A research computing group trains machine-learning models in racks that are short of height, not power. It needs a rack server one unit high that holds four accelerators and two processors, runs unattended for years, and is managed remotely. The hall supplies cool air at the front and has no liquid cooling.

The server rides on the group's static rails and latches to them at the front. Technicians must be able to change the power supply in the rack. For other work, two people take the server out to a bench. The lid over the accelerators and fans must then open without loose screws.

| Need | Target or limit |
|---|---|
| Volume | 3,000 a year for three years |
| Rack | 19 inch, 1U (EIA-310): 44.45 mm pitch, 450 mm opening, screws 465.1 mm apart |
| Rail keyholes | for 5 mm necks and 9 mm heads, 150, 399, 649 and 776 mm behind the rack face |
| Overall depth, handles included | 1,050 mm at most |
| Mass | 24 kg at most |
| Heat | accelerators 4 x 300 W, processors 2 x 165 W, 2 kW in all |
| Cooling | air front to rear, 25 °C inlet, 25 K rise at most, chips under 90 °C |
| Front openings | none that passes a 5 mm ball |
| Memory, cards, drives | 24 DDR4 sockets, three low-profile PCIe slots, two 2.5 inch drives |
| Power supply | one stocked 2.4 kW unit, 86.4 x 38.5 x 190.5 mm, C20 inlet; changed from the rear, covers on, no tools |
| Cost of enclosure and cooling parts | €600 at most, tooling spread over three years |

---

**What the brief fixes**

Carrying 2,000 W away at a 25 K rise takes 2,000 / (1.2 x 1,005 x 25) = 0.066 m³/s, or 66 l/s. Each accelerator draws 300 / 12 = 25 A. The 12 V loads add up to about 1,890 W, or 158 A, which is 79% of the supply's rating. The body is 42.8 mm high. The ribs on the cover buttons reach 43.0 mm, so 1.45 mm of the rack pitch is left for sag and play.

**1. Accelerators as modules in one row**

Full-size accelerator cards are about 111 x 267 mm. Four laid side by side need 444 mm, and the tray is 428.6 mm wide inside. Two rows would take 534 mm of depth where one row of modules on a carrier board takes 241 mm. The server would grow from 926 to about 1,219 mm, past the limit. I use 78 x 140 mm mezzanine modules, 104 mm apart.

**2. Coldest air to the accelerators**

The order from the front is grille, accelerators, fans, processors and memory, then cards and supply.
- Fans in front would add their own 240 W to the accelerators' air, about 3 K.
- Processors in front would add 330 W, about 4 K.
- The price of my order is that the processors breathe air about 18 K above the inlet (1,440 W of accelerators and fans at 66 l/s).

**3. Eight fans and little room round the fins**

The space between floor and cover is 40.8 mm, so 40 mm fans are the largest that fit. Eight counter-rotating fans at 47 mm pitch leave a 26 mm cable passage at each side. Their free flow is 8 x 33 CFM, or 125 l/s. I estimate 83 l/s installed and 71 l/s with one stopped, both still to be tested.

An air dam closes the space under the accelerator sinks. Foam fills the cable passages, and blanks fill empty memory sockets. Keys on the fan frames and shoulders on the rear fan wall stop a fan from going in backwards.

**4. The height budget over a chip**

- An accelerator's chip face is 15 mm above the underside of the server. A 5 mm copper base and 21.3 mm fins bring the stack to 41.3 mm, 0.5 mm under the cover.
- Three flattened heat pipes in each base spread the heat along it.
- Four springs, not the screwdriver, set the load on each chip. On an accelerator each is about 24 N/mm, pressed 2.5 mm: 240 N in all. On a processor each is about 62 N/mm, pressed 3.7 mm: 920 N in all.
- A 2.5 mm steel backplate closes the processor's force under the board.

Copper is heavy, at about 1 kg for each accelerator sink. The mass limit allows it, and copper fins solder straight to the base.

**5. A thin tray that must not sag**

The tray is 1 mm galvanised steel. Going to 1.5 mm for the floor and covers would add about 3 kg and take 1 mm of height. Folded stiffeners are lighter: the air dam and two fan walls are welded across the floor, the supply cage stiffens its left rear corner, and there is a pressed rib.

The front half puts about 80 N on the air dam and the front fan wall. The accelerators sit nearer the dam, so it takes about 50 N. Counting only the sheet below its air vents, it has about 280 mm⁴. Under 50 N over 430 mm it sags 5 x 50 x 430³ / (384 x 206,000 x 280) = 0.9 mm, inside the 1.45 mm. The floor between the stiffeners sags further, and the floor under the processors has none, so both are still to be tested. Before that, their sag must be worked out with the boards' stiffness counted in; where it exceeds the 1.45 mm, the floor needs a further welded stiffener.

**6. Two covers that meet on a bar**

A screwed lid would leave loose screws. The front cover instead drops its pins into J-slots and slides 7.5 mm back. Two sprung releases catch in a cross bar under the seam, and a quarter-turn lock secures it. The rear cover hooks under the same bar and has one screw, since it is opened less often.

**7. The rear: supply, drives and cards**

- The supply slides into a roofed bay 87.2 mm wide, with a key against upside-down insertion, a stop in the floor and a window for its latch.
- A second bay of the same size holds the two drives in a screwed cage. Drives at the front would block the intake.
- A 79.2 mm card bracket cannot stand in a 42.8 mm body, so the cards lie flat on two riser boards. One riser serves both its sides.

**8. Holding on to the rack**

Eight studs hang the server on its rails. At each ear a sprung hook drops behind the rail's catch, and lifting a flap turns a cam that raises it. The barb lies level with the hook's pin, so a pull does not lift it.

**Making 3,000 a year within the cost**

Over 9,000 servers, every €9,000 of special tooling costs €1 each. That decides the processes.
- Tray, covers, grille, cross bar, rear wall and cages: turret punch and press brake, with no large press tools. They share R1 bends, and formed threads stay clear of the bends.
- Fan walls, air dam and bay wall: laser cut, as they have no formed features.
- Backplates and hooks: small blanking dies.
- Fan frames, memory blanks, shrouds, ears and latches: moulded in flame-retardant PC-ABS, with even walls, and draft where they are deep. One release fits both sides and one riser guide serves three places, which saves moulds.
- Cover releases: glass-filled PBT, because they work as springs.
- Flaps and lock knob: zinc die castings.
- Fins: stamped zipper stacks. Small sinks: sawn aluminium extrusion.

Bought: fans, supply, modules, processors, memory, drives, cards, connectors, heat pipes, clinch hardware, gaskets and screws.

**Order of assembly**

1. Weld the fan walls, air dam, bay wall, supply cage and rear wall into the tray; clinch in the standoffs and rail studs; stick on the fan pads.
2. Build the control panel on the grille; fit grille and ears.
3. Fit the carrier board, then the main board with its sockets and backplates.
4. Fit accelerators, processors, heat sinks, memory and blanks.
5. Lay the accelerators' data cables; fit shrouds, network card, risers, cards and card latches.
6. Drop in the fans; lay the other cables and the foam; screw on the cross bar with its lock.
7. Slide in the drive cage; fit the rear cover, then the front one; slide in the supply.

**Check against the brief**

| Target | Verdict |
|---|---|
| 1U height | 43.0 mm over the button ribs, 43.9 mm with the air dam's sag; sag of the floor behind it and under the processors to be tested |
| 450 mm opening | met: 447.5 mm over the rack hooks, the widest place behind the ears |
| Rack screws, rail keyholes | met: 465.1 mm; studs with 5 mm necks and 9 mm heads at the four stations |
| Depth | met: 926 mm from flaps to supply handle |
| Mass | met: 20 kg, calculated |
| Air rise | to be tested; 83 l/s would give 20 K |
| Chips under 90 °C | to be tested |
| Front openings | met: 4 mm squares, 3.8 mm slots |
| Memory, slots, drives | met: 24, three, two |
| Supply change | met: pulls straight out once its latch is pressed |
| Unattended for years | not shown: the lives of the fans, in the accelerators' warm exhaust, and of the supply must be worked out from their makers' data |
| Managed remotely | not shown: the rear wall and main board have openings for a management port, but its jack and controller aren't in the model yet and must be added |
| Lid without loose screws | met for the front cover |
| Volume and cost | processes suit 3,000 a year; not costed, so enclosure, cooling parts and tooling must be priced against the €600 before release. Punching without large dies and the shared mouldings serve the cost |

Still open: with one supply, its failure stops the server. The brief names one unit, so the group must be asked whether unattended running can bear that.

Trade-offs I accept:
- Drives and fans are changed with the power off.
- The hooks have only 1.25 mm to spare at each side of the rack opening.
- The processors work in warmed air.

design.py (build123d, millimetres) builds the pieces and their assembly, and ends with product, the parts list, where each made piece names the folder of its shop programs. Its other words: bodies: what moves as one, the first standing still; joins: how the copies of a body hold; joints: a tree, each at 0 in the pose drawn; after: joints that move first; holds_by: the pair that keeps a setting, or hand, or load; lifts_off: kept on by its weight, or free to be pulled out; stops: copies that meet at the end of a range; followers: pushed along until they touch; springs: their two ends; cables: drawn only; order: each copy with the way it comes from, and how far; show: about six seconds of the product at work; comes_out: pulls right out; flexes: a piece that bends as the hinge; limbs: a latch, tab or flap that bends as part of its piece; yearly: how many are made in a year; spec: the ratings, loads, sizes and flows of such a product; tools: tool points with their payload. Part 1 of 3:

FILE: design.py
"""1U server with four mezzanine GPUs. x across, y back from the rack flange, z up."""
from math import cos, radians, sin, tan

from build123d import *
from build123d import SkipClean


# Sheet and mouldings
T, R, GAP, RELIEF = 1, 1, 0.2, 2  # sheet, bend radius, sliding play, bend relief
M = T / 2
PLATE, DRAFT = 1.5, 0.6
M3, M3_CLEAR, M3_BOARD, CLINCH_D, PILOT = 3, 3.4, 3.2, 4.2, 2.4
POST_D, BOARD_HOLE = 5.4, 3.7  # the tray's standoffs, and the holes of the large boards over them
BITE = 0.1  # of a knurl or rib in its hole
SLACK, CATCH_PLAY, SKIRT_GAP = 0.4, 0.7, 0.7  # beside bent or welded walls, behind a barb, and inside a cover's skirt
TAB_L = 12  # of a tab that lies in a notch or slot
COLLAR_H, SINK_D, SINK_H, SINK_CONE, EMBOSS_R = 1.1, 5.6, 0.75, 120, 2.5

# Tray
H, BODY_W, FRONT_W, DEPTH = 42.8, 434, 443, 886
ROOF = H - T
WALL_X, STEP_X = BODY_W / 2 - T - SKIRT_GAP, FRONT_W / 2 - T - SKIRT_GAP
IN_X = WALL_X - T
WALL_TOP, STEP_Z, STEP_END, LIP_Y = 41.2, 27, 428, -14
RAIL_YS, RAIL_Z, RAIL_D = (150, 399, 649, 776), 21.5, 5
TOOLING_HOLES = [(317, 17.3), (317, 22)]
RIB_Y, RIB_L, RIB_W, RIB_H = 433, 400, 6, 2
DAM_X, DAM_Y, DAM_VENT, BAFFLE_L, BAFFLE_T = 212, 54, (60, 3), 28, 8

# Covers
SEAM, COVER_Y, SKIRT_Z, SLIDE = 464, 8, 32, 7.5
PIN_D, FRONT_PIN_L, REAR_PIN_L, PIN_Z = 3, 4, 2 * T + SKIRT_GAP, 36.5  # pins ordered to length
FRONT_PINS, REAR_PINS = (60, 230, 400), (540, 630, 715, 786)
COVER_STUDS, STUD_NECK, STUD_HEAD = [(-75, 472), (75, 472)], 2.5, 5  # they hook the rear cover's front edge under the cross bar
GASKET, GASKET_YS, GASKET_Z, BAY_GASKET, BAY_GASKET_Y = (1, 410, 2), (217, 675), 32.2, (175, 2, 1.5), 760  # drawn unsqueezed
FRONT_PIPS = [(10, 392), (10, 410)]  # half-shears, and a tooling hole beside each pair
REAR_PIPS = [(-37, 704), (-37, 732)]
PIP_D, PIP_H, FRONT_HOLE, REAR_HOLE = 3, 0.4, (17.5, 401), (-32, 718)
SEAM_HOLES, SEAM_HOLE_D = [(-104, 454), (-45, 443), (-10, 447), (54, 447)], 2
VENT_X, VENT_Y, VENT_SIZE, VENT_PITCH, VENT_COUNT = 83, 834.5, (3.7, 7.5), (5.39, 8.8), (37, 6)
SCOOP_AT, SCOOP_L, SCOOP_W, SCOOP_H = (-77.5, 800.5), 82, 65, 2
LABEL_Y, LABEL_L, LABEL_W, LABEL_H = 506.5, 92, 59, 0.3
TAB_X, TAB_Y = 55, 889.5

# Grille and control panel
FACE_Y, GRILLE_X, GRILLE_END, GRILLE_FOOT = -17, STEP_X - T, 32, 7
HOLE, HOLE_R, HOLE_PITCH, HOLE_X, HOLE_Z, HOLE_ROWS = 4, 0.8, (5.53, 5.45), 212.3, 8, 6
LEFT_COLUMNS, RIGHT_COLUMNS = 20, 52
PATCH_ROW, LEFT_PATCH, RIGHT_PATCHES = 2, (15, 16), (22, 23, 49, 50)  # columns counted from the ends
SLOT_Y, SLOT_SIZE, SLOT_PITCH, SLOT_COUNT = -1, (3.8, 7.4), (5.53, 8.6), (78, 2)
GRILLE_SCREW_Y, FOOT_SCREWS = 22, [(x, 0) for x in (-180, -60, 60, 180)]
PANEL_X, PANEL_Z, PANEL_W, PANEL_H, PANEL_POST, PANEL_DEPTH = -89, H / 2, 18.4, 31, 13.2, 8
PANEL_WALL, PANEL_BOARD = 1.8, (34, 33, 1.6)
POWER_AT, POWER_D, ID_AT, ID_D, LAMP_AT, LAMP_D, SENSOR_AT = (0, -2.4), 5.4, (2.5, -11.4), 4, (-4, -11.4), 3, (-5.6, 1.4)
SWITCH_H, CLICK, BUTTON_PLAY = 5, 0.25, 0.4

# Ears: 19 inch rack (EIA-310), screws 465.1 apart
EAR_OUT, EAR_IN, EAR_FRONT, EAR_Z, EAR_WALL, EAR_BACK = 241.2, 219.6, -18, (1, 42.3), 2.2, -4
EAR_X, RACK_X, RACK_Z, RACK_HOLE = (EAR_OUT + EAR_IN) / 2, 465.1 / 2, H / 2, 7
LEG_Z, LEG_END, LEG_SCREWS, CAP_SCREW_ZS = (3, 25), 44, [(14, 9), (14, 19), (36, 14)], (6.3, 36.5)
FLAP_AT, FLAP_W, KNUCKLE, AXLE_D, AXLE_L = (-14.4, 34.8), 17, 3.6, 2.5, 21
LOBE, DWELL, FLAP_OPEN = 1.8, 55, 120
WIRE, COIL_R, COIL_PITCH, COIL_TURNS, LEG_LS, LEG_DIP, POCKET_W = 0.8, 2, 0.85, 10, (4.5, 10.5), 19, 10.6  # the flap's spring
COIL_ANGLE = 360 * COIL_TURNS + 180 - LEG_DIP
COIL_L = COIL_PITCH * COIL_ANGLE / 360
HOOK_AT, HOOK_X, HOOK_SLOT, HOOK_SWING = (-6.5, 28.2), 223, (22.2, 34.6), 15
HOOK_SPRING_Z, HOOK_SPRING, SPRING_BORE = 18.5, dict(wire=0.5, outer=4, active_coils=6, free_length=12, fitted_length=9), (4.4, 9.5)

# Cross bar, releases and cover lock
BAR_Y, BAR_END, BAR_LIP, BAR_SCREWS, CATCH_Y = 432, 477, 33, [(442, 32), (460, 32)], 434.5
RELEASE_X, RELEASE_W, BUTTON_Y, BUTTON_L, RELEASE_ROOT, RELEASE_BEND = 206, 12, 391.5, 30, 360, 1.5
STUD_YS, STAGGER, ROOT_W, RELEASE_T, RELEASE_GAP = (347, 354), 3, 15, 3, 1.2
RELEASE_STUDS = [(RELEASE_X, STUD_YS[0]), (RELEASE_X - STAGGER, STUD_YS[1])]
LOCK_X, LOCK_Y, LOCK_W, KNOB_D, LOCK_SCREW, LOCK_TAB = 22, 447, 48, 15, 16.3, 22.5
LOCK_H, STEM_D, STEM_FLATS, WAVE_GAP, CAM_ARC, STOP_RADII, INSERT_D = 6, 6, 4.8, 0.8, (245, 305), (8, 10.4), 4
LOCK_PIN, LOCK_PIN_D, LOCK_PIN_HOLE = 20, 6, 6.5
LOCK_Z, LOCK_TURN = ROOF - T, 90
CAM_Z = LOCK_Z - LOCK_H - WAVE_GAP - PLATE

# Fans: 40 mm, holes 32 apart
FAN, FAN_L, FAN_BORE, FAN_HOLES, FAN_HOLE, FAN_PITCH, FAN_Y = 40, 56, 37.4, 32, 3.5, 47, 352
FAN_XS, FAN_Z = [FAN_PITCH * (i - 3.5) for i in range(8)], T + FAN / 2
FRAME_T, POST_W, FOOT_W, FOOT_LIP, FAN_LEAD = 2, 9, 18, 12, (11, 13)
KEY_PITCH, FAN_KEY, SHOULDER_W, SHOULDER_Z = 29, (1.6, 6, 3.5), 3.5, 8
PAD, PAD_GAP = (8, 30, 2), 1.4
COMB = FAN_L / 2 + FRAME_T + PAD_GAP
POST_XS = [FAN_PITCH * (i - 4) for i in range(9)]
FOAM_T, FOAM_Y = 12, FAN_Y - COMB + PAD[2]
DUCTS, DUCT_D, CABLE_D, CABLE_BEND, CHANNEL_X = [(x, z) for x in (198, 208) for z in (11, 22)], 6, 7, 28, 205

# Boards
BOARD_Z, BOARD_T, CARD_T = 4, 2, 1.57
DECK = BOARD_Z + BOARD_T
CARRIER_X, CARRIER_Y = 210, (DAM_Y + 1, 296)
MAIN_X, MAIN_Y, NOTCH = 212.5, (414, 878.5), (-36, 692)
CARRIER_POSTS = [(x, 286) for x in (-180, -60, 60, 180)]
MAIN_POSTS = [(x, y) for x in (-205, -52, 52, 205) for y in (447, 645)] + [(-205, 550), (205, 550), (-128, 668), (205, 750), (205, 850), (80, 750), (64, 845)]
FAN_PLUGS = [(x, 421) for x in FAN_XS]
POWER_PLUGS = [(x, 455) for x in (-188, -141, 141, 188)]
LINK_PLUGS = [(x, 655) for x in (-115, -80, 80, 115)]
PANEL_PLUG, DRIVE_PLUG, DRIVE_POWER, PANEL_SOCKET = (-94, 426), (-165, 669), (-190, 671), (0, 9)
GPU_POWER_Y, GPU_LINK_Y, JACK_Y, DSUB_Y = 268, 235, 869, 873.6
LINK_PEGS, POWER_PEGS, JACK_PEGS, JACK_TABS, DSUB_PEGS = (16, 1.55), (12.6, 3), (11.43, 3.25), (15.5, 1.6), (25, 3.2)  # how far apart, and their holes

# Chips and heat sinks
GPU_XS, GPU_Y, GPU_W, GPU_L, GPU_SEAT = (-156, -52, 52, 156), 125, 78, 140, 12.2
GPU_SCREWS, GPU_CLAMP, MEZZ_Y, MEZZ = (68, 130), (40, 126), 42, (56, 14, 3)
CPU_XS, CPU_Y, CPU_SIZE, SOCKET, CPU_CLAMP = (-98, 98), 576, (56.5, 76), (62, 82, 5), (64, 92)
CHIP_TOP, CLAMP_Z, SHOULDER, BASE_T, BASE_HOLE = 15, 13.5, 16, 5, 4.5  # the paste between chip and base is left out
BACKPLATE_T, CPU_POST, CPU_SHOULDER, SINK_THREAD, SINK_LIFT = 2.5, 12, 24, 4.5, 2
CLIP_UP, CLIP_GROOVE, CLIP_T, CLIP_POCKET = 0.7, 3.2, 0.6, (8, 3)  # E-clip DIN 6799
CPU_CLAMP_Z = BOARD_Z - BACKPLATE_T + CPU_POST
GPU_BASE, CPU_BASE, FIN_Z = (102, 140), (78, 108), CHIP_TOP + BASE_T
PIPE_W, PIPE_L, PIPE_T, PIPE_XS, PIPE_PLAY = 11, 100, 3, (-14, 0, 14), 0.2
FIN_T, FIN_PITCH, BAND, SIDE_FINS_X = 0.3, 1.5, 6, 31.5
GPU_FINS = dict(length=112, height=21.3, count=68, bands=())
CPU_FINS = dict(length=108, height=19.5, count=33, bands=(-51, -30, 0, 30, 51))
SIDE_FINS = dict(length=76, height=19.5, count=10, bands=(-30, 0, 30))
SINK_SPRING = dict(wire=1.1, outer=7, active_coils=3, free_length=12, fitted_length=CLAMP_Z + SHOULDER - FIN_Z)  # four press a GPU with 240 N
CPU_SPRING = dict(wire=2, outer=10, active_coils=5, free_length=21.2, fitted_length=CPU_CLAMP_Z + CPU_SHOULDER - FIN_Z)  # four close a socket with 920 N
CHIPSET_AT, CHIPSET, REGULATOR_Y, REGULATOR = (20, 720), (27, 27, 2.5), 506, (40, 17, 4)
CHIPSET_SINK, REGULATOR_SINK = (40, 52, 9), (40, 20, 14)

# Memory: DDR4 DIMM, 133.35 x 31.25
DIMM_L, DIMM_H, DIMM_T, DIMM_SEAT, DIMM_NOTCH, DIMM_Y, DIMM_PITCH, DIMM_FIRST = 133.35, 31.25, 1.4, 2, 14.6, 552, 9.2, 47.4
DIMM_SLOTS = [(x + s * (DIMM_FIRST + DIMM_PITCH * i), i in (1, 3)) for x in CPU_XS for s in (-1, 1) for i in range(6)]
BANKS = [(x + s * (DIMM_FIRST + 2.5 * DIMM_PITCH), 636) for x in CPU_XS for s in (-1, 1)]  # each bank's regulator
SHROUD_Y, SHROUD_L, SHROUD_X, SHROUD_LEG, SHROUD_Z, SHROUD_T = 495, 34, 213, 197, 39.5, 1.8
DUCT_X, DUCT_END, CURTAIN_Z = 40.6, 540, 18
HOOD_X, HOOD_Y, HOOD_Z, HOOD_SCREW, HOOD_FOOT = (-17, 51), (654, 762), 19.6, (-4, 668), 2.5

# Supply bays and drive cage
PSU_W, PSU_L, PSU_H, PSU_CARD, PSU_CARD_Z, OVERHANG = 86.4, 190.5, 38.5, 64, 10, 22
BAY_W, BAY_Y, BAY_TOP, BAY_WALL_T, BAY_FOOT = PSU_W + 2 * SLACK, DEPTH - PSU_L, 39.8, 2, 16
BAY_XS = (-IN_X + 1.5 * BAY_W + BAY_WALL_T, -IN_X + BAY_W / 2)
BAY_MID, BAY_RIGHT = BAY_Y + PSU_L / 2, BAY_XS[0] + BAY_W / 2 + T
BAY_TABS, ROOF_NOTCH, SCOOP_WINDOW = (704, 755, 820, 872), (-35, -2, 854), (-120, 790, 843)
INLET, INLET_AT, BAY_KEY, BAY_KEY_AT = (32, 24, 23), (20, 20.5), (4, 3), (34.2, 734)
CATCH_AT, CATCH_Z, LATCH_Y, LATCH_BARB, LATCH_SWING, STOP_W, STOP_L = 864, 20, 815, 2.2, 3.5, 12, 5
CAGE_W, CAGE_TOP, WING_Y = 86, T + PSU_H, 828
CAGE_X, LID_SCREW_Y, CAGE_SCREW_Y, CAGE_SCREW_Z = -IN_X + CAGE_W / 2, 836, 848, 20
REAR_VENT, REAR_VENT_PITCH, FILM_Y, FILM_T = (4.5, 4.4), (5.5, 5.4), 781, 0.25
# 2.5 inch drive (SFF-8201): 69.85 x 100.45, M3 at 14 and 90.6, 3 above the underside
DRIVE_W, DRIVE_L, DRIVE_H, DRIVE_HOLES, DRIVE_HOLE_Z, DRIVE_Y = 69.85, 100.45, 7, (14, 90.6), 3, 720
DRIVE_SEATS = [4 + 8.4 * i for i in range(4)]
DRIVE_ZS = DRIVE_SEATS[1::2]  # two of the four are fitted

# Rear slots: PCIe low profile, card 167.65 x 68.9, bracket 79.2 x 18.42
REAR_Y, RISER_XS, SLOT_MID, CARD_Z, CARD_OFFSET = 879, (129, -30.4), 791, 29.7, 6.4
CARD_L, CARD_H, BRACKET_L, BRACKET_W, BRACKET_T, BRACKET_TAB, BRACKET_TIP = 167.65, 68.9, 79.2, 18.42, 0.8, 11.84, (6, 10.2)
BRACKET_END, BRACKET_Z = BRACKET_L + 0.3, CARD_Z - BRACKET_W / 2
PCIE_L, PCIE_W, PCIE_H, PCIE_DEEP, FINGERS_L, KEY_AT, KEY_W = 89, 7.5, 11.25, 7.6, 84.3, 30, 1.9
CARD_SLOTS = [(RISER_XS[0], 1), (RISER_XS[0], -1), (RISER_XS[1], 1)]  # riser, and the side that the card lies on
WINDOW_MID, WINDOW, TIP_SEATS, TIP_SEAT = 41, (67, 15), [(RISER_XS[0], 10), (RISER_XS[1] + 3, 5)], (9.5, 1.9)  # a seat's x and width; its length and step
LATCH_XS, LATCH_Z, LATCH_W, LATCH_T, LATCH_KEY, LATCH_BEND = (47.7, 208), 10.5, 6.4, 2, 4.8, 5
LATCH_BACK = REAR_Y - BRACKET_T + BRACKET_TAB + SLACK + LATCH_T
RISER_YS, RISER_Z, GUIDE_SCREW, GUIDE_FOOT, GUIDE_H = ((688, 850), (722, 860)), (17.6, 40.5), 8, 4.5, 33
RISER_SCREWS, RISER_CAGE_Y, RISER_TABS = [(696, 26), (696, 34)], (704, 877), ((742, 752), (869, 877))
GUIDES = [(RISER_XS[0], RISER_YS[0][0], 1), (RISER_XS[1], RISER_YS[1][0], 1), (RISER_XS[1], RISER_YS[1][1], -1)]
GUIDE_POSTS = [(x, y - s * GUIDE_SCREW) for x, y, s in GUIDES]
NDC_X, NDC_W, NDC_Y, NDC_TOP, NDC_POSTS, NDC_PLUG = 10, 72, 770, 17, [(-3, 776), (37, 840)], (10, 800)
PORTS = {"manager": (72, 13.2, 17, 15), "serial": (105, 12.3, 32, 13.5), "video": (141, 12.3, 32, 13.5), "usb 1": (170, 9.8, 16, 8.5), "usb 2": (190, 9.8, 16, 8.5)}  # x, z, width, height

SIDES = (1, -1)
BASE = (Align.CENTER, Align.CENTER, Align.MIN)
CUT = Mode.SUBTRACT
UP, DOWN, FRONT, BACK, LEFT, RIGHT = (0, 0, 1), (0, 0, -1), (0, -1, 0), (0, 1, 0), (-1, 0, 0), (1, 0, 0)


def at_x(x):
    return Plane.YZ.offset(x)


def at_y(y):
    """Sketches in x and z, and extrudes towards the front."""
    return Plane.XZ.offset(-y)


def at_z(z):
    return Plane.XY.offset(z)


def facing(at, way):
    return Plane(at, x_dir=BACK if way[0] else RIGHT, z_dir=way).location


def corners(size, x=0, y=0):
    return [(x + i * size[0] / 2, y + j * size[1] / 2) for i in SIDES for j in SIDES]


def polar(r, angle):
    return r * cos(radians(angle)), r * sin(radians(angle))


def span(x0, x1, y0, y1, r=0, mode=Mode.ADD):
    with Locations(((x0 + x1) / 2, (y0 + y1) / 2)):
        if r:
            RectangleRounded(abs(x1 - x0), abs(y1 - y0), r, mode=mode)
        else:
            Rectangle(abs(x1 - x0), abs(y1 - y0), mode=mode)


def block(x0, x1, y0, y1, z0, z1, mode=Mode.ADD):
    with Locations(((x0 + x1) / 2, (y0 + y1) / 2, (z0 + z1) / 2)):
        Box(abs(x1 - x0), abs(y1 - y0), abs(z1 - z0), mode=mode)


def outline(*points, mode=Mode.ADD):
    turn = sum(a[0] * b[1] - b[0] * a[1] for a, b in zip(points, points[1:] + points[:1]))
    Polygon(*(points if turn > 0 else points[::-1]), align=None, mode=mode)


def sector(r, start, end, mode=Mode.ADD):
    with BuildSketch() as slice_of_disc:
        with BuildLine():
            rim = CenterArc((0, 0), r, start, end - start)
            Polyline(rim @ 1, (0, 0), rim @ 0)
        make_face()
    add(slice_of_disc.sketch, mode=mode)


def rods(plane, places, d, length, mode=Mode.ADD, taper=0):
    with BuildSketch(plane) as circles:
        with Locations(*places):
            Circle(d / 2)
    extrude(circles.sketch, length, mode=mode, taper=taper)


def holes(plane, places, d, depth):
    rods(plane, places, d, depth, CUT)


def grid(middle, pitch, count):
    return [(middle[0] + pitch[0] * (i - (count[0] - 1) / 2), middle[1] + pitch[1] * (j - (count[1] - 1) / 2)) for i in range(count[0]) for j in range(count[1])]


def perforate(plane, places, size, r=0):
    """A field of vents through the sheet that lies on the plane."""
    with BuildPart() as punch:
        with BuildSketch(at_z(-M)):
            span(-size[0] / 2, size[0] / 2, -size[1] / 2, size[1] / 2, r)
        extrude(amount=2 * T)
    with SkipClean():
        add([plane.location * Pos(*at) * punch.solid() for at in places], clean=False, mode=CUT)


def folded(plane, points, length, t=T):
    """Sheet bent along a centre line, with an inside radius of one thickness."""
    with BuildSketch(plane) as section:
        with BuildLine():
            start, *bends, end = [Vector(p) for p in points]
            for corner, after in zip(bends, bends[1:] + [end]):
                u, v = (corner - start).normalized(), (after - corner).normalized()
                setback = 1.5 * t * tan(radians(u.get_angle(v)) / 2)
                Line(start, corner - u * setback)
                start = TangentArc(corner - u * setback, corner + v * setback, tangent=u) @ 1
            Line(start, end)
        trace(line_width=t)
    extrude(section.sketch, length, dir=plane.z_dir)


# Forms in sheet. Each place lies on the face that the form rises from (a countersink: opens to).
def collars(places):
    with Locations(*places):
        Cylinder((M3 + T) / 2, COLLAR_H, align=BASE)
        Cylinder(M3 / 2, 2 * COLLAR_H, mode=CUT)


def countersinks(places):
    depth = SINK_H * (SINK_D - M3_CLEAR) / (SINK_D - M3)
    with Locations(*places):
        Cylinder(M3_CLEAR / 2, 2 * T, mode=CUT)
    with Locations(*[place * Pos(0, 0, -depth) for place in places]):
        Cone(M3_CLEAR / 2, SINK_D / 2, depth, align=BASE, mode=CUT)


def raised(place, shape):
    add(place * shape)
    add(place * Pos(0, 0, -T) * shape, mode=CUT)


def emboss(place, length, width, height):
    with BuildPart() as form:
        with BuildSketch():
            RectangleRounded(length + 2 * height, width + 2 * height, EMBOSS_R + height)
        extrude(amount=height, taper=45)
    raised(place, form.part)


def lance(place, width, length, step=0):
    """A tab cut on three sides, its root at -y: stood upright, or stepped up to run on flat."""
    root = -length / 2
    with BuildPart() as opening:
        block(-width / 2, width / 2, root - M, -root, -T, 0)
    with BuildPart() as tab:
        if step:
            folded(at_x(-width / 2), [(root - T, -M), (root, -M), (root + step, step - M), (-root - step * tan(radians(22.5)), step - M)], width)
        else:
            block(-width / 2, width / 2, root - M, root + M, -T, length - M)
    add(place * opening.part, mode=CUT)
    add(place * tab.part)


def pips(places, hole):
    for x, y in places:
        raised(facing((x, y, ROOF), DOWN), Solid.make_cylinder(PIP_D / 2, PIP_H))
    holes(at_z(ROOF), [hole], PIP_D, T)


TRAY_POSTS = [p for x in GPU_XS for p in corners(GPU_SCREWS, x, GPU_Y)] + CARRIER_POSTS + MAIN_POSTS + GUIDE_POSTS + NDC_POSTS + [HOOD_SCREW]
TRAY_COLLARS = [facing((s * IN_X, y, z), (-s, 0, 0)) for s in SIDES for y, z in LEG_SCREWS]
GRILLE_SINKS = [facing((x, y, 0), DOWN) for x, y in FOOT_SCREWS] + [facing((s * STEP_X, GRILLE_SCREW_Y, PIN_Z), (s, 0, 0)) for s in SIDES]
BAR_SINKS = [facing((s * WALL_X, y, z), (s, 0, 0)) for s in SIDES for y, z in BAR_SCREWS]
CAGE_SINK = facing((-WALL_X, CAGE_SCREW_Y, CAGE_SCREW_Z), LEFT)
LID_SINKS = [facing((s * CAGE_W / 2, LID_SCREW_Y, CAGE_SCREW_Z), (s, 0, 0)) for s in SIDES]
TAB_SINK = Pos(TAB_X, TAB_Y, H)
LOCK_SINKS = [Pos(LOCK_X + s * LOCK_SCREW, LOCK_Y, ROOF) for s in SIDES]
RIB_PLACE, LABEL_PLACE = Pos(0, RIB_Y, T), facing((0, LABEL_Y, ROOF), DOWN)
SCOOP_PLACE = facing((*SCOOP_AT, ROOF), DOWN)
STOP_PLACES = [Pos(x, BAY_Y - M + STOP_L / 2, T) for x in BAY_XS]
KEY_PLACES = [facing((x + BAY_KEY_AT[0], BAY_KEY_AT[1], BAY_TOP), DOWN) for x in BAY_XS]
SEAT_PLACES = [(facing((x, REAR_Y, BRACKET_Z + TIP_SEAT[0] / 2), FRONT), width) for x, width in TIP_SEATS]
LATCH_COLLARS = [facing((x, REAR_Y, LATCH_Z), FRONT) for x in LATCH_XS]

BAY_SLOTS, BAY_SLOT = [(sum(BAY_XS) / 2, y) for y in BAY_TABS], (BAY_WALL_T + GAP, TAB_L + GAP)


def behind(sinks, sheets=2):
    """The tapped collars that flush screws at these places go into."""
    return [place * Pos(0, 0, -sheets * T) * Rot(180, 0, 0) for place in sinks]


WING_COLLARS = behind(LID_SINKS) + behind([Pos(-CAGE_X, 0, 0) * CAGE_SINK], 3)
RISER_COLLARS = [facing((RISER_XS[0] - CARD_T / 2 - T, y, z), LEFT) for y, z in RISER_SCREWS]


def make_tray():
    wall, step = WALL_X - M, STEP_X - M
    with BuildPart() as tray:
        folded(at_y(DEPTH), [(0, M), (wall, M), (wall, WALL_TOP)], DEPTH)
        block(IN_X, WALL_X, 0, STEP_END + RELIEF, STEP_Z - 3, H, CUT)
        folded(at_y(STEP_END), [(wall, STEP_Z - 3), (wall, STEP_Z), (step, STEP_Z + step - wall), (step, WALL_TOP)], STEP_END)
        block(0, IN_X - R - RELIEF, LIP_Y, 0, 0, T)
        with BuildSketch(at_x(IN_X)):
            for y, way in [(y, -1) for y in FRONT_PINS] + [(y, 1) for y in REAR_PINS]:  # J-slots
                end, low = y + way * (SLIDE + PIN_D / 2), PIN_Z - PIN_D / 2 - SLACK
                span(y - way * PIN_D / 2, end, low, PIN_Z + PIN_D / 2 + SLACK)
                span(end - way * (PIN_D + 1), end, low, H)
        extrude(amount=STEP_X - IN_X, mode=CUT)
        holes(at_x(IN_X), [(y, RAIL_Z) for y in RAIL_YS], RAIL_D, T)
        holes(at_x(IN_X), TOOLING_HOLES, 2.5, T)
        block(IN_X, WALL_X, SHROUD_Y - TAB_L / 2 - GAP, SHROUD_Y + TAB_L / 2 + GAP, SHROUD_Z, H, CUT)
        mirror(about=Plane.YZ)
        for y in BAY_TABS:
            block(-WALL_X, -IN_X, y - BAY_SLOT[1] / 2, y + BAY_SLOT[1] / 2, BAY_TOP, H, CUT)
        for front, rear in RISER_TABS:
            block(IN_X, WALL_X, front - SLACK, rear + SLACK, RISER_Z[1], H, CUT)
        perforate(Plane.XY, BAY_SLOTS, BAY_SLOT)
        holes(Plane.XY, TRAY_POSTS, POST_D, T)
        collars(TRAY_COLLARS)
        countersinks(GRILLE_SINKS + BAR_SINKS + [CAGE_SINK])
        emboss(RIB_PLACE, RIB_L, RIB_W, RIB_H)
        for place in STOP_PLACES:
            lance(place, STOP_W, STOP_L)
    return tray.part


def make_front_cover():
    side, skirt_end = FRONT_W / 2 - M, STEP_END - RELIEF
    with BuildPart() as cover:
        folded(at_y(skirt_end), [(0, H - M), (side, H - M), (side, SKIRT_Z)], skirt_end - COVER_Y)
        with BuildSketch(at_z(ROOF)):
            edge = FRONT_W / 2 - T - R
            outline((0, skirt_end), (edge, skirt_end), (BODY_W / 2, SEAM - 10), (BODY_W / 2, SEAM), (0, SEAM))
        extrude(amount=T)
        with BuildSketch(at_z(ROOF)):
            with Locations((RELEASE_X, BUTTON_Y)):
                RectangleRounded(RELEASE_W + 1, BUTTON_L + 1, 2.5)
        extrude(amount=T, mode=CUT)
        holes(at_z(ROOF), RELEASE_STUDS, M3, T)
        holes(at_x(side - M), [(y, PIN_Z) for y in FRONT_PINS], PIN_D, T)
        mirror(about=Plane.YZ)
        block(LOCK_X - LOCK_W / 2, LOCK_X + LOCK_W / 2, BAR_Y + 2, SEAM, ROOF, H, CUT)
        holes(at_z(ROOF), [(LOCK_X, LOCK_Y - LOCK_PIN)], LOCK_PIN_HOLE, T)
        holes(at_z(ROOF), SEAM_HOLES, SEAM_HOLE_D, T)
        pips(FRONT_PIPS, FRONT_HOLE)
    return cover.part


def make_rear_cover():
    side = BODY_W / 2 - M
    with BuildPart() as scoop:
        with BuildSketch(at_x(-SCOOP_L / 2)):
            outline((-SCOOP_W / 2, 0), (SCOOP_W / 2, 0), (-SCOOP_W / 2, SCOOP_H))
        extrude(amount=SCOOP_L)
        for s in SIDES:
            split(bisect_by=Plane((s * SCOOP_L / 2, 0, 0), z_dir=(-s, 0, -1)))
    with BuildPart() as cover:
        folded(at_y(DEPTH), [(-side, SKIRT_Z), (-side, H - M), (side, H - M), (side, SKIRT_Z)], DEPTH - SEAM - 1)
        with BuildSketch(at_z(ROOF)):
            span(TAB_X - 13, TAB_X + 13, DEPTH - 10, DEPTH + 18, 8)
            span(-33, -20, DEPTH - 10, DEPTH + 8, 2)
        extrude(amount=T)
        holes(at_x(-BODY_W / 2), [(y, PIN_Z) for y in REAR_PINS], PIN_D, BODY_W)
        holes(at_z(ROOF), COVER_STUDS, POST_D, T)
        raised(SCOOP_PLACE, scoop.part)
        emboss(LABEL_PLACE, LABEL_L, LABEL_W, LABEL_H)
        pips(REAR_PIPS, REAR_HOLE)
        countersinks([TAB_SINK])
        block(206, 211, DEPTH - 10, DEPTH, ROOF, H, CUT)
        perforate(at_z(ROOF), grid((VENT_X, VENT_Y), VENT_PITCH, VENT_COUNT), VENT_SIZE)
    return cover.part


def grille_holes():
    fields = ((-1, LEFT_COLUMNS, LEFT_PATCH), (1, RIGHT_COLUMNS, RIGHT_PATCHES))
    return [(s * (HOLE_X - i * HOLE_PITCH[0]), HOLE_Z + j * HOLE_PITCH[1]) for s, columns, patch in fields
            for i in range(columns) for j in range(HOLE_ROWS) if j != PATCH_ROW or i not in patch]


def make_grille():
    face, top, tab, tab_y = FACE_Y + M, ROOF - M, GRILLE_X - M, 2 * GRILLE_SCREW_Y - GRILLE_END
    with BuildPart() as grille:
        folded(at_x(-GRILLE_X), [(GRILLE_FOOT, T + M), (face, T + M), (face, top), (tab_y - RELIEF, top)], 2 * GRILLE_X)
        block(-GRILLE_X + 4, GRILLE_X - 4, tab_y - RELIEF, tab_y, ROOF - T, ROOF)
        folded(at_y(GRILLE_END), [(-tab, SKIRT_Z + 0.5), (-tab, top), (tab, top), (tab, SKIRT_Z + 0.5)], GRILLE_END - tab_y)
        for s in SIDES:
            block(s * (IN_X - 2), s * GRILLE_X, -3, GRILLE_FOOT, T, 2 * T, CUT)
            block(s * (GRILLE_X - 3), s * GRILLE_X, FACE_Y, FACE_Y + T, 3, ROOF - 2, CUT)
            folded(at_z(3 + RELIEF), [(s * (GRILLE_X - 4), face), (s * tab, face), (s * tab, -2)], ROOF - 5 - 2 * RELIEF)  # closes the end behind the ear
        collars(behind(GRILLE_SINKS))
        perforate(at_y(FACE_Y + T), [(PANEL_X, PANEL_Z)], (PANEL_W + 0.8, PANEL_H + 0.8))
        perforate(at_z(ROOF - T), grid((0, SLOT_Y), SLOT_PITCH, SLOT_COUNT), SLOT_SIZE)
        perforate(at_y(FACE_Y + T), grille_holes(), (HOLE, HOLE), HOLE_R)
    return grille.part


def make_cross_bar():
    side, top = IN_X - M, ROOF - M
    with BuildPart() as bar:
        folded(at_y(BAR_END - 4), [(-side, 26), (-side, top), (side, top), (side, 26)], BAR_END - 4 - BAR_Y)
        folded(at_x(-IN_X + 4), [(BAR_Y, top), (BAR_END - M, top), (BAR_END - M, BAR_LIP)], 2 * IN_X - 8)
        for x, y in COVER_STUDS:
            block(x - STUD_NECK / 2 - SLACK, x + STUD_NECK / 2 + SLACK, y - 2, BAR_END, LOCK_Z, ROOF, CUT)
            block(x - STUD_HEAD / 2 - M, x + STUD_HEAD / 2 + M, BAR_END - T - R, BAR_END, 39, ROOF, CUT)
        with BuildSketch(at_z(LOCK_Z)):
            for s in SIDES:
                span(s * (RELEASE_X - 4), s * (RELEASE_X + 4), CATCH_Y, CATCH_Y + 5)
                span(LOCK_X + s * (LOCK_TAB - 1.2), LOCK_X + s * (LOCK_TAB + 1.2), LOCK_Y - 8.2, LOCK_Y + 8.2)
            with Locations((LOCK_X, LOCK_Y)):
                Circle(KNOB_D / 2 + 0.3)
        extrude(amount=T, mode=CUT)
        collars(behind(BAR_SINKS))
        countersinks(LOCK_SINKS)
    return bar.part


def fan_wall(shoulder):
    """A comb on a welded channel that stiffens the floor: the fans drop in between its posts."""
    half, gap = POST_XS[-1] + POST_W / 2, FAN_PITCH - POST_W
    with BuildPart() as wall:
        folded(at_x(-half), [(FOOT_W - M, FOOT_LIP), (FOOT_W - M, T + M), (M, T + M), (M, FAN)], 2 * half)
        with BuildSketch(at_y(4)):
            for x in FAN_XS:
                span(x - gap / 2, x + gap / 2, SHOULDER_Z, H)
                span(x - gap / 2 + shoulder, x + gap / 2 - shoulder, 0, H)
        extrude(amount=4, mode=CUT)
        fillet(wall.edges().filter_by(Axis.Y).group_by(Axis.Z)[-1], 3)
    return wall.part


def make_fan_wall():
    return fan_wall(0)


def make_keyed_fan_wall():
    """Its shoulders stop the lower keys of a fan that is put in backwards."""
    return fan_wall(SHOULDER_W)


def make_air_dam():
    """Stiffens the floor, and closes the way under the GPU sinks but for a vent to each module."""
    with BuildPart() as dam:
        folded(at_x(-DAM_X), [(DAM_Y - FOOT_W, T + M), (DAM_Y - M, T + M), (DAM_Y - M, FIN_Z)], 2 * DAM_X)
        perforate(at_y(DAM_Y), [(x, CHIP_TOP - DAM_VENT[1] / 2) for x in GPU_XS], DAM_VENT)
    return dam.part


def make_baffle():
    """Closes the channel between a GPU sink and the wall."""
    return make_box((BAFFLE_L, ROOF - DECK, BAFFLE_T))


def make_fan_pad():
    return make_box(PAD)


def make_bay_wall():
    """Between the bays; its tabs are welded into the floor and the roof. Flat: x runs back, y up."""
    with BuildPart() as wall:
        with BuildSketch():
            span(BAY_Y, DEPTH, T, BAY_TOP)
            for y in BAY_TABS:
                span(y - TAB_L / 2, y + TAB_L / 2, 0, BAY_TOP + T)
            span(CATCH_AT - 9, CATCH_AT, CATCH_Z - 6, CATCH_Z + 6, mode=CUT)
        extrude(amount=BAY_WALL_T)
    return wall.part


def make_supply_cage():
    """The roof of both bays and their right wall; with the floor it makes a closed box. A key in each bay stops an upturned supply."""
    roof, wall = BAY_TOP + M, BAY_RIGHT - M
    with BuildPart() as cage:
        folded(at_y(DEPTH), [(-IN_X, roof), (wall, roof), (wall, T + M), (BAY_RIGHT + BAY_FOOT, T + M)], PSU_L)
        for y in BAY_TABS:
            block(-WALL_X, -IN_X, y - TAB_L / 2, y + TAB_L / 2, BAY_TOP, BAY_TOP + T)
        for x in BAY_XS:
            block(x + ROOF_NOTCH[0], x + ROOF_NOTCH[1], ROOF_NOTCH[2], DEPTH, BAY_TOP, H, CUT)
        block(SCOOP_WINDOW[0], BAY_RIGHT, *SCOOP_WINDOW[1:], BAY_TOP - 2, H, CUT)  # room for the cover's scoop
        block(BAY_RIGHT - T, BAY_RIGHT, CATCH_AT - 9, CATCH_AT, CATCH_Z - 6, CATCH_Z + 6, CUT)
        holes(at_z(T), GUIDE_POSTS[1:], POST_D + 1, T)
        perforate(at_z(BAY_TOP), BAY_SLOTS, BAY_SLOT)
        for place in KEY_PLACES:
            lance(place, *BAY_KEY)
    return cage.part


def make_rear_wall():
    """A card's bracket drops in from above: its tip behind a lanced seat, its tab into a notch."""
    left, right, web = BAY_RIGHT + M, IN_X - M, REAR_Y + M
    with BuildPart() as wall:
        folded(at_z(8), [(left, REAR_Y - 12), (left, web), (right, web), (right, REAR_Y - 12)], 28)
        folded(at_x(BAY_RIGHT + 4), [(web, 6), (web, ROOF - M), (DEPTH, ROOF - M)], IN_X - BAY_RIGHT - 8)
        folded(at_x(BAY_RIGHT + 18), [(web, 8), (web, T + M), (REAR_Y - 12, T + M)], IN_X - BAY_RIGHT - 22)
        block(TAB_X - 6, TAB_X + 8, DEPTH, TAB_Y + 6, ROOF - T, ROOF)
        for x, s in CARD_SLOTS:
            block(x + s * (BRACKET_END - 2 * BRACKET_T), x + s * (BRACKET_END + SLACK), REAR_Y, TAB_Y + 6, BRACKET_Z, H, CUT)
        block(LATCH_XS[1], IN_X, REAR_Y, DEPTH, 36, H, CUT)
        with BuildSketch(at_y(REAR_Y + T)):
            with Locations(*[(x + s * WINDOW_MID, CARD_Z) for x, s in CARD_SLOTS]):
                Rectangle(*WINDOW)
            for x, z, width, height in [*PORTS.values(), (NDC_X, 13, NDC_W - 5, 14), *[(x, LATCH_Z + LATCH_KEY, 2, 3.2) for x in LATCH_XS]]:
                with Locations((x, z)):
                    Rectangle(width, height)
        extrude(amount=T, mode=CUT)
        collars(behind([TAB_SINK]) + LATCH_COLLARS)
        for place, width in SEAT_PLACES:
            lance(place, width, *TIP_SEAT)
        vents = grid((181.5, 18.2), REAR_VENT_PITCH, (8, 1)) + [at for x in (-29, 54.5, 60, 84.7) for at in grid((x, 12.7), REAR_VENT_PITCH, (1, 2))]
        perforate(at_y(REAR_Y + T), vents, REAR_VENT)
    return wall.part


def make_riser_cage():
    top, (front, rear), tab = RISER_Z[1] + M, RISER_CAGE_Y, RISER_XS[0] - CARD_T / 2 - M
    with BuildPart() as cage:
        with BuildSketch(at_z(RISER_Z[1])):
            outline((60, front + 2), (tab - 4, front + 2), (tab - 4, front + 4), (148, front + 4), (148, 742), (208, 742), (208, rear), (60, rear))
            for ends in RISER_TABS:  # they lie in the tray's wall
                span(204, WALL_X, *ends)
            span(40, 113, 748, 838, 12, CUT)
            span(40, 100, 800, 858, 8, CUT)
            span(160, 200, 764, 802, 3, CUT)
            with Locations((120, 736), (117, 854), (148, 854)):
                SlotOverall(20, 14, rotation=90, mode=CUT)
            with Locations((170, 836)):
                SlotOverall(48, 12, rotation=90, mode=CUT)
            with Locations((RISER_XS[0] + 5, 780)):
                Rectangle(2, 54, mode=CUT)
        extrude(amount=T)
        folded(at_x(60), [(front + 6, top), (front + M, top), (front + M, 21)], tab - 64)
        folded(at_z(21), [(tab - 8, front + M), (tab, front + M), (tab, front - 13)], 16.5)
        folded(at_y(RISER_TABS[1][0] - 4), [(204, top), (211, top), (211, 30)], RISER_TABS[1][0] - RISER_TABS[0][1] - 8)
        with BuildSketch(at_y(front + T)):
            span(66, 116, 26, 35)
        extrude(amount=T, mode=CUT)
        collars(RISER_COLLARS)
    return cage.part


def card_bracket():
    """PCIe low-profile bracket, from its tip along x; z is its thickness, and its screw tab is bent out to -z."""
    face, tab, (tip, tip_w) = BRACKET_T / 2, BRACKET_END - BRACKET_T / 2, BRACKET_TIP
    with BuildPart() as bracket:
        folded(at_y(BRACKET_W / 2), [(tip, face), (tab, face), (tab, BRACKET_T - BRACKET_TAB)], BRACKET_W, BRACKET_T)
        block(BRACKET_END - BRACKET_L, tip, -tip_w / 2, tip_w / 2, 0, BRACKET_T)
        holes(at_x(BRACKET_END - BRACKET_T), [(0, -6)], 4.4, BRACKET_T)
        perforate(Plane.XY, grid((WINDOW_MID, 0), (5.6, 5.2), (12, 3)), (4.6, 4.2))
    return bracket.part


def make_slot_blank():
    with BuildPart() as blank:
        add(card_bracket())
        block(BRACKET_END - BRACKET_T, BRACKET_END, -BRACKET_W / 2 - 2.5, -BRACKET_W / 2, -6, -T - SLACK)  # a toe behind the wall
    return blank.part

def make_drive_cage():
    floor, wing, wall, end, top = T + M, CAGE_W / 2 - T - M, (DRIVE_W + SLACK) / 2 + M, DEPTH + OVERHANG, CAGE_TOP - T - M
    with BuildPart() as cage:
        folded(at_y(DRIVE_Y + DRIVE_L), [(-wall, 36), (-wall, floor), (wall, floor), (wall, 36)], DRIVE_L - 6)
        block(-wall + 3, wall - 3, BAY_Y, WING_Y, T, 2 * T)
        folded(at_y(end - 4), [(-wing, CAGE_TOP - 2), (-wing, floor), (wing, floor), (wing, CAGE_TOP - 2)], end - 4 - WING_Y)
        folded(at_x(-wing + 3), [(end - 8, floor), (end - M, floor), (end - M, top)], 2 * wing - 6)
        block(-wing, wing, end - T, end, 4, top)
        holes(at_x(-CAGE_W / 2), [(DRIVE_Y + y, z + DRIVE_HOLE_Z) for y in DRIVE_HOLES for z in DRIVE_SEATS], M3_CLEAR, CAGE_W)
        collars(WING_COLLARS)
        perforate(at_y(end), grid((0, 21), REAR_VENT_PITCH, (14, 6)), REAR_VENT)
    return cage.part


def make_cage_lid():
    """Closes the top and the sides of the cage's overhang."""
    side, top, end = CAGE_W / 2 - M, CAGE_TOP - M, DEPTH + OVERHANG
    with BuildPart() as lid:
        folded(at_y(end), [(-side, 2 * T), (-side, top), (side, top), (side, 2 * T)], end - WING_Y)
        holes(at_x(-CAGE_W / 2), [(CAGE_SCREW_Y, CAGE_SCREW_Z)], M3_CLEAR, T)
        countersinks(LID_SINKS)
        perforate(at_z(CAGE_TOP - T), grid((0, DEPTH + OVERHANG / 2), REAR_VENT_PITCH, (14, 3)), REAR_VENT)
    return lid.part


def make_cage_film():
    with BuildPart() as film:
        with BuildSketch():
            span(ROOF_NOTCH[1], CAGE_W / 2 - T - R, FILM_Y, DEPTH, 2)
        extrude(amount=FILM_T)
    return film.part


def make_foam():
    """A baffle, cut to the size of the cable passage beside the fans; drawn flat, its y is the height."""
    inner = FAN_XS[-1] + (FAN_PITCH - GAP) / 2
    with BuildPart() as foam:
        with BuildSketch():
            outline((inner, T), (IN_X - R, T), (IN_X, T + R), (IN_X, STEP_Z + 0.5), (GRILLE_X, STEP_Z + 0.5 + GRILLE_X - IN_X), (GRILLE_X, ROOF), (inner, ROOF))
            with Locations(*DUCTS):  # the knife slits through which the cables are laid in are left out
                Circle(DUCT_D / 2, mode=CUT)
        extrude(amount=FOAM_T)
    return foam.part


def make_right_bracket():
    with BuildPart() as bracket:
        folded(at_z(LEG_Z[0]), [(WALL_X + PLATE / 2, LEG_END), (WALL_X + PLATE / 2, -PLATE / 2), (EAR_X, -PLATE / 2)], LEG_Z[1] - LEG_Z[0], PLATE)
        with BuildSketch(at_y(0)):
            span(STEP_X, EAR_OUT, *EAR_Z, 1)
        extrude(amount=PLATE)
        block(HOOK_X - 1, HOOK_X + 1, -PLATE, 0, *HOOK_SLOT, CUT)
        holes(at_y(0), [(RACK_X, RACK_Z)], RACK_HOLE, PLATE)
        holes(at_y(0), [(RACK_X, z) for z in CAP_SCREW_ZS], M3, PLATE)  # tapped
        holes(at_x(WALL_X), LEG_SCREWS, M3_CLEAR, PLATE)
    return bracket.part


def make_left_bracket():
    return make_right_bracket().mirror(Plane.YZ)


def make_right_ear():
    with BuildPart() as ear:
        with BuildSketch(at_y(-PLATE)):
            span(EAR_IN, EAR_OUT, *EAR_Z, 1)
        extrude(amount=-EAR_FRONT - PLATE, taper=DRAFT)
        with BuildSketch(at_y(EAR_BACK)):
            span(EAR_IN + EAR_WALL, EAR_OUT - EAR_WALL, -2, EAR_Z[1] - 2.8)
        extrude(amount=-EAR_FRONT, taper=-DRAFT, mode=CUT)
        with BuildSketch(at_y(EAR_BACK)):  # guides the hook, and stops the flap when shut
            span(HOOK_X + 1.2, HOOK_X + 4, 24, FLAP_AT[1] - KNUCKLE - LOBE - SLACK)
        extrude(amount=10, taper=DRAFT)
        block(HOOK_X - 1, HOOK_X + 1, EAR_BACK, -PLATE, *HOOK_SLOT, CUT)
        for places, d in ([(RACK_X, RACK_Z)], 10), ([(RACK_X, z) for z in CAP_SCREW_ZS], M3_CLEAR):
            holes(at_y(-PLATE), places, d, -EAR_BACK - PLATE)
        holes(at_y(-PLATE), [(HOOK_X, HOOK_SPRING_Z)], *SPRING_BORE)
        holes(at_x(EAR_IN), [FLAP_AT, HOOK_AT], AXLE_D, EAR_OUT - EAR_IN)
    return ear.part


def make_left_ear():
    return make_right_ear().mirror(Plane.YZ)


def make_flap():
    """About its pin. The cam behind the knuckle lifts the hook; a lip at its foot lifts it, and a bead behind that keeps the finger on."""
    low, roof, room = EAR_Z[0] + 0.3 - FLAP_AT[1], COIL_R + WIRE / 2, 2 * KNUCKLE
    with BuildPart() as flap:
        with BuildSketch(at_x(-FLAP_W / 2)):
            SlotCenterPoint((LOBE / 2, 0), (LOBE, 0), 2 * KNUCKLE)
            sector(KNUCKLE + LOBE, 0, DWELL)
            outline((0.4, 0), polar(KNUCKLE, 205), (-1.6, -9.3), (-1.6, low + 5), (-KNUCKLE, low + 3), (-KNUCKLE, low + 2), (0, low), (2, low), (2, low + 2), (0.4, low + 3))
        extrude(amount=FLAP_W)
        with BuildSketch(at_x(-POCKET_W / 2)):  # a pocket for the spring
            with Locations((0, -GAP)):
                Circle(roof + GAP)
            span(0, 0.4, -roof - 2 * GAP, roof)
        extrude(amount=POCKET_W, mode=CUT)
        with BuildSketch(at_y(0.4)):  # the first leg bears on its roof, the second swings in a slit
            span(-POCKET_W / 2, POCKET_W / 2, -room, roof)
            span(COIL_L / 2 - WIRE, POCKET_W / 2, 0, room)
        extrude(amount=-room, taper=-2, mode=CUT)
        holes(at_x(-FLAP_W / 2), [(0, 0)], AXLE_D + GAP, FLAP_W)
    return flap.part


SPRING_LEGS = [(Vector(-COIL_L / 2, 0, COIL_R), Vector(BACK)), (Vector(COIL_L / 2, *polar(COIL_R, -90 - LEG_DIP)), Vector(0, *polar(1, -LEG_DIP)))]  # root and way
SPRING_TIPS = [root + way * length for (root, way), length in zip(SPRING_LEGS, LEG_LS)]


def make_flap_spring():
    """About the flap's pin; it shuts the flap, its second leg lying on the hook's pin. The coils are drawn as a ring."""
    with BuildPart() as spring:
        rods(at_x(-(COIL_L + WIRE) / 2), [(0, 0)], 2 * COIL_R + WIRE, COIL_L + WIRE)
        holes(at_x(-(COIL_L + WIRE) / 2), [(0, 0)], 2 * COIL_R - WIRE, COIL_L + WIRE)
        for (root, way), length in zip(SPRING_LEGS, LEG_LS):
            rods(Plane(root, z_dir=way), [(0, 0)], WIRE - 0.02, length)
    return spring.part


def make_hook():
    """Flat, about its pin: x runs back. The barb lies level with the pin, so that a pull doesn't lift it off the rail's catch."""
    top, seat, tang = FLAP_AT[1] - KNUCKLE - HOOK_AT[1], -PLATE - HOOK_SPRING["fitted_length"] - HOOK_AT[0], HOOK_SPRING_Z - HOOK_AT[1]
    with BuildPart() as hook:
        with BuildSketch() as profile:
            outline((-6.5, top), (8, top), (11, 6), (21.5, 6), (21.5, 4), (16.8, -1.6), (15.5, -1.6), (15.5, 1), (13, 1), (9, -3),
                    (seat, -3), (seat, tang + 1.2), (seat + 2, tang + 1.2), (seat + 2, tang - 1.2), (seat, tang - 1.2), (seat, tang - 2.6), (-6.5, tang - 2.6))
            fillet([v for v in profile.vertices() if v.X < -6 or v.X > 21], 0.8)
            Circle((AXLE_D + GAP) / 2, mode=CUT)
        extrude(amount=PLATE)
    return hook.part


def make_release():
    """A springy arm under the front cover, from its root; z = 0 lies against the cover."""
    low, button, barb = -RELEASE_T - RELEASE_GAP, BUTTON_Y - RELEASE_ROOT, CATCH_Y + CATCH_PLAY - RELEASE_ROOT
    hole, slot = [y - RELEASE_ROOT for y in STUD_YS]
    with BuildPart() as release:
        with BuildSketch(at_z(low)):
            span(-RELEASE_W / 2, RELEASE_W / 2, hole, barb + 2.8, 1.5)
            span(-ROOT_W / 2, ROOT_W / 2, hole - 4.5, 0.5, 1.5)
        extrude(amount=RELEASE_T, taper=1)
        with BuildSketch(at_z(-RELEASE_GAP)):
            span(-ROOT_W / 2 + 1, ROOT_W / 2 - 1, hole - 3.5, -0.5, 0.5)
        extrude(amount=RELEASE_GAP, taper=1)
        with BuildSketch(at_z(-RELEASE_GAP)):
            span(-RELEASE_W / 2 + 0.1, RELEASE_W / 2 - 0.1, button - BUTTON_L / 2, button + BUTTON_L / 2, 2)
        extrude(amount=2, taper=3)
        with BuildSketch(at_z(0.8)):  # grip ribs
            with Locations((0, button)), GridLocations(1, 8, 1, 3):
                Rectangle(8, 1.6)
        extrude(amount=0.4, taper=20)
        with BuildSketch(at_z(low)):
            span(-RELEASE_W / 2 + 1.8, RELEASE_W / 2 - 1.8, button - BUTTON_L / 2 + 2, button + BUTTON_L / 2 - 2, 1)
        extrude(amount=RELEASE_T, taper=3, mode=CUT)
        with BuildSketch(at_x(-3.5)):  # barb
            outline((barb, -RELEASE_GAP), (barb + 2.7, -RELEASE_GAP), (barb + 0.7, -0.1), (barb, -0.1))
        extrude(amount=7)
        rods(at_z(low), [(0, hole)], M3_CLEAR, -low, CUT, -DRAFT)
        with BuildSketch(at_z(low)):  # a cross slot, so that one moulding serves both sides
            with Locations((0, slot)):
                SlotCenterToCenter(2 * STAGGER, M3_CLEAR)
        extrude(amount=-low, taper=-DRAFT, mode=CUT)
    return release.part


def make_lock_housing():
    """Under the cross bar, about the knob; its two tabs show through the bar."""
    with BuildPart() as housing:
        with BuildSketch(at_z(-2)):
            RectangleRounded(LOCK_W + 2, 21, 2)
        extrude(amount=2)
        with BuildSketch():
            with GridLocations(2 * LOCK_TAB, 1, 2, 1):
                Rectangle(2, 16)
        extrude(amount=1.4)
        under = Plane((0, 0, -2), x_dir=RIGHT, z_dir=DOWN)
        rods(under, [(0, 0)], 11, LOCK_H - 2, taper=DRAFT)
        rods(under, [(s * LOCK_SCREW, 0) for s in SIDES], 2 * INSERT_D, LOCK_H - 2, taper=DRAFT)
        with BuildSketch(at_z(CAM_Z - LOCK_Z)):  # the ends of this wall stop the cam
            sector(STOP_RADII[1], CAM_ARC[1] + LOCK_TURN - 360, CAM_ARC[0])
            Circle(STOP_RADII[0], mode=CUT)
        extrude(amount=LOCK_Z - CAM_Z - 2, taper=-DRAFT)
        rods(at_z(-LOCK_H), [(0, 0)], STEM_D + 0.4, LOCK_H, CUT, DRAFT)
        rods(Plane.YX, [(0, s * LOCK_SCREW) for s in SIDES], INSERT_D, LOCK_H, CUT, DRAFT)
    return housing.part


def make_lock_knob():
    seat = LOCK_H + WAVE_GAP
    with BuildPart() as knob:
        rods(Plane.XY, [(0, 0)], KNOB_D, H - LOCK_Z, taper=3)
        with BuildSketch(at_z(1)):
            SlotOverall(10, 1.4, rotation=35)
        extrude(amount=1, taper=-5, mode=CUT)
        rods(Plane.YX, [(0, 0)], STEM_D, seat + PLATE - 0.1, taper=1)
        for s in SIDES:
            block(s * STEM_FLATS / 2, s * STEM_D, -STEM_D, STEM_D, -seat - PLATE, -seat, CUT)
        holes(at_z(-seat - PLATE), [(0, 0)], PILOT, 7.2)
    return knob.part


def make_lock_cam():
    """Its hook closes round the pin under the front cover."""
    slot = LOCK_PIN_D + 2
    with BuildPart() as cam:
        with BuildSketch():
            sector(LOCK_PIN + slot / 2 + 5, *CAM_ARC)
            Circle(6.5)
            with BuildLine(mode=Mode.PRIVATE):
                path = CenterArc((0, 0), LOCK_PIN, CAM_ARC[0] - 10, 284 - CAM_ARC[0])
            SlotArc(path, slot, mode=CUT)
        extrude(amount=PLATE)
        with BuildSketch():
            Circle(STEM_D / 2)
            Rectangle(STEM_FLATS + 0.1, 2 * STEM_D, mode=Mode.INTERSECT)
        extrude(amount=PLATE, mode=CUT)
    return cam.part


def make_panel():
    """z = 0 lies on the control board, and z points to the front."""
    shoulder, inside = PANEL_DEPTH - T, PANEL_DEPTH - PANEL_WALL
    with BuildPart() as panel:
        with BuildSketch():
            RectangleRounded(PANEL_W + 2.6, PANEL_H + 2, 1)
            SlotCenterToCenter(2 * PANEL_POST, 7.6)
        extrude(amount=shoulder, taper=DRAFT)
        with BuildSketch(at_z(shoulder)):
            RectangleRounded(PANEL_W, PANEL_H, 0.5)
        extrude(amount=T)
        with BuildSketch():
            RectangleRounded(PANEL_W - 1.4, PANEL_H - 1.4, 0.5)
        extrude(amount=inside, taper=DRAFT, mode=CUT)
        block(-PANEL_W / 2, PANEL_W / 2, 2.7, 3.7, PANEL_DEPTH - 0.5, PANEL_DEPTH, CUT)  # seam under the badge
        rods(Plane.XY, [(s * PANEL_POST, 0) for s in SIDES], 4.8, shoulder, CUT, -DRAFT)
        holes(at_z(PANEL_DEPTH - 0.6), [POWER_AT], 8.6, T)
        for at, d in (POWER_AT, POWER_D + 0.3), (ID_AT, ID_D + 0.3), (LAMP_AT, LAMP_D), (SENSOR_AT, 2):
            holes(at_z(inside), [at], d, PANEL_WALL)
    return panel.part


def button(d):
    with BuildPart() as cap:
        Cylinder(d / 2 + 0.8, PANEL_DEPTH - PANEL_WALL - SWITCH_H - BUTTON_PLAY, align=BASE)
        Cylinder(d / 2, PANEL_DEPTH - SWITCH_H + 0.4, align=BASE)
        fillet(cap.edges().sort_by(Axis.Z)[-1], 0.4)
    return cap.part


def make_power_button():
    return button(POWER_D)


def make_id_button():
    return button(ID_D)


def fan_frame(key_ys):
    """z = 0 lies on the fan, and y is up: a finger guard, pegs for the fan's holes, keys between the wall's posts and a tab to lift by."""
    key_x = (FAN_PITCH - POST_W - FAN_KEY[0]) / 2 - SLACK
    with BuildPart() as frame:
        with BuildSketch():
            RectangleRounded(FAN_PITCH - GAP, FAN, 1)
            Circle(FAN_BORE / 2, mode=CUT)
            Circle(15)
            Circle(13.7, mode=CUT)
            Circle(10)
            Rectangle(FAN, 1.5)
            Rectangle(1.5, FAN)
        extrude(amount=FRAME_T)
        with BuildSketch(at_z(FRAME_T)):
            with Locations(*[(s * key_x, y) for s in SIDES for y in key_ys]):
                Rectangle(*FAN_KEY[:2])
        extrude(amount=FAN_KEY[2], taper=1)
        with BuildSketch(at_z(FRAME_T)):
            span(-8, 8, FAN_BORE / 2, FAN / 2)
        extrude(amount=10, taper=DRAFT)
        with BuildSketch(at_z(-3)):  # pegs with crush ribs
            with Locations(*corners((FAN_HOLES, FAN_HOLES))):
                Circle((FAN_HOLE - GAP) / 2)
                with PolarLocations((FAN_HOLE + GAP) / 2 - 0.4, 3):
                    Circle(0.4)
        extrude(amount=3)
    return frame.part
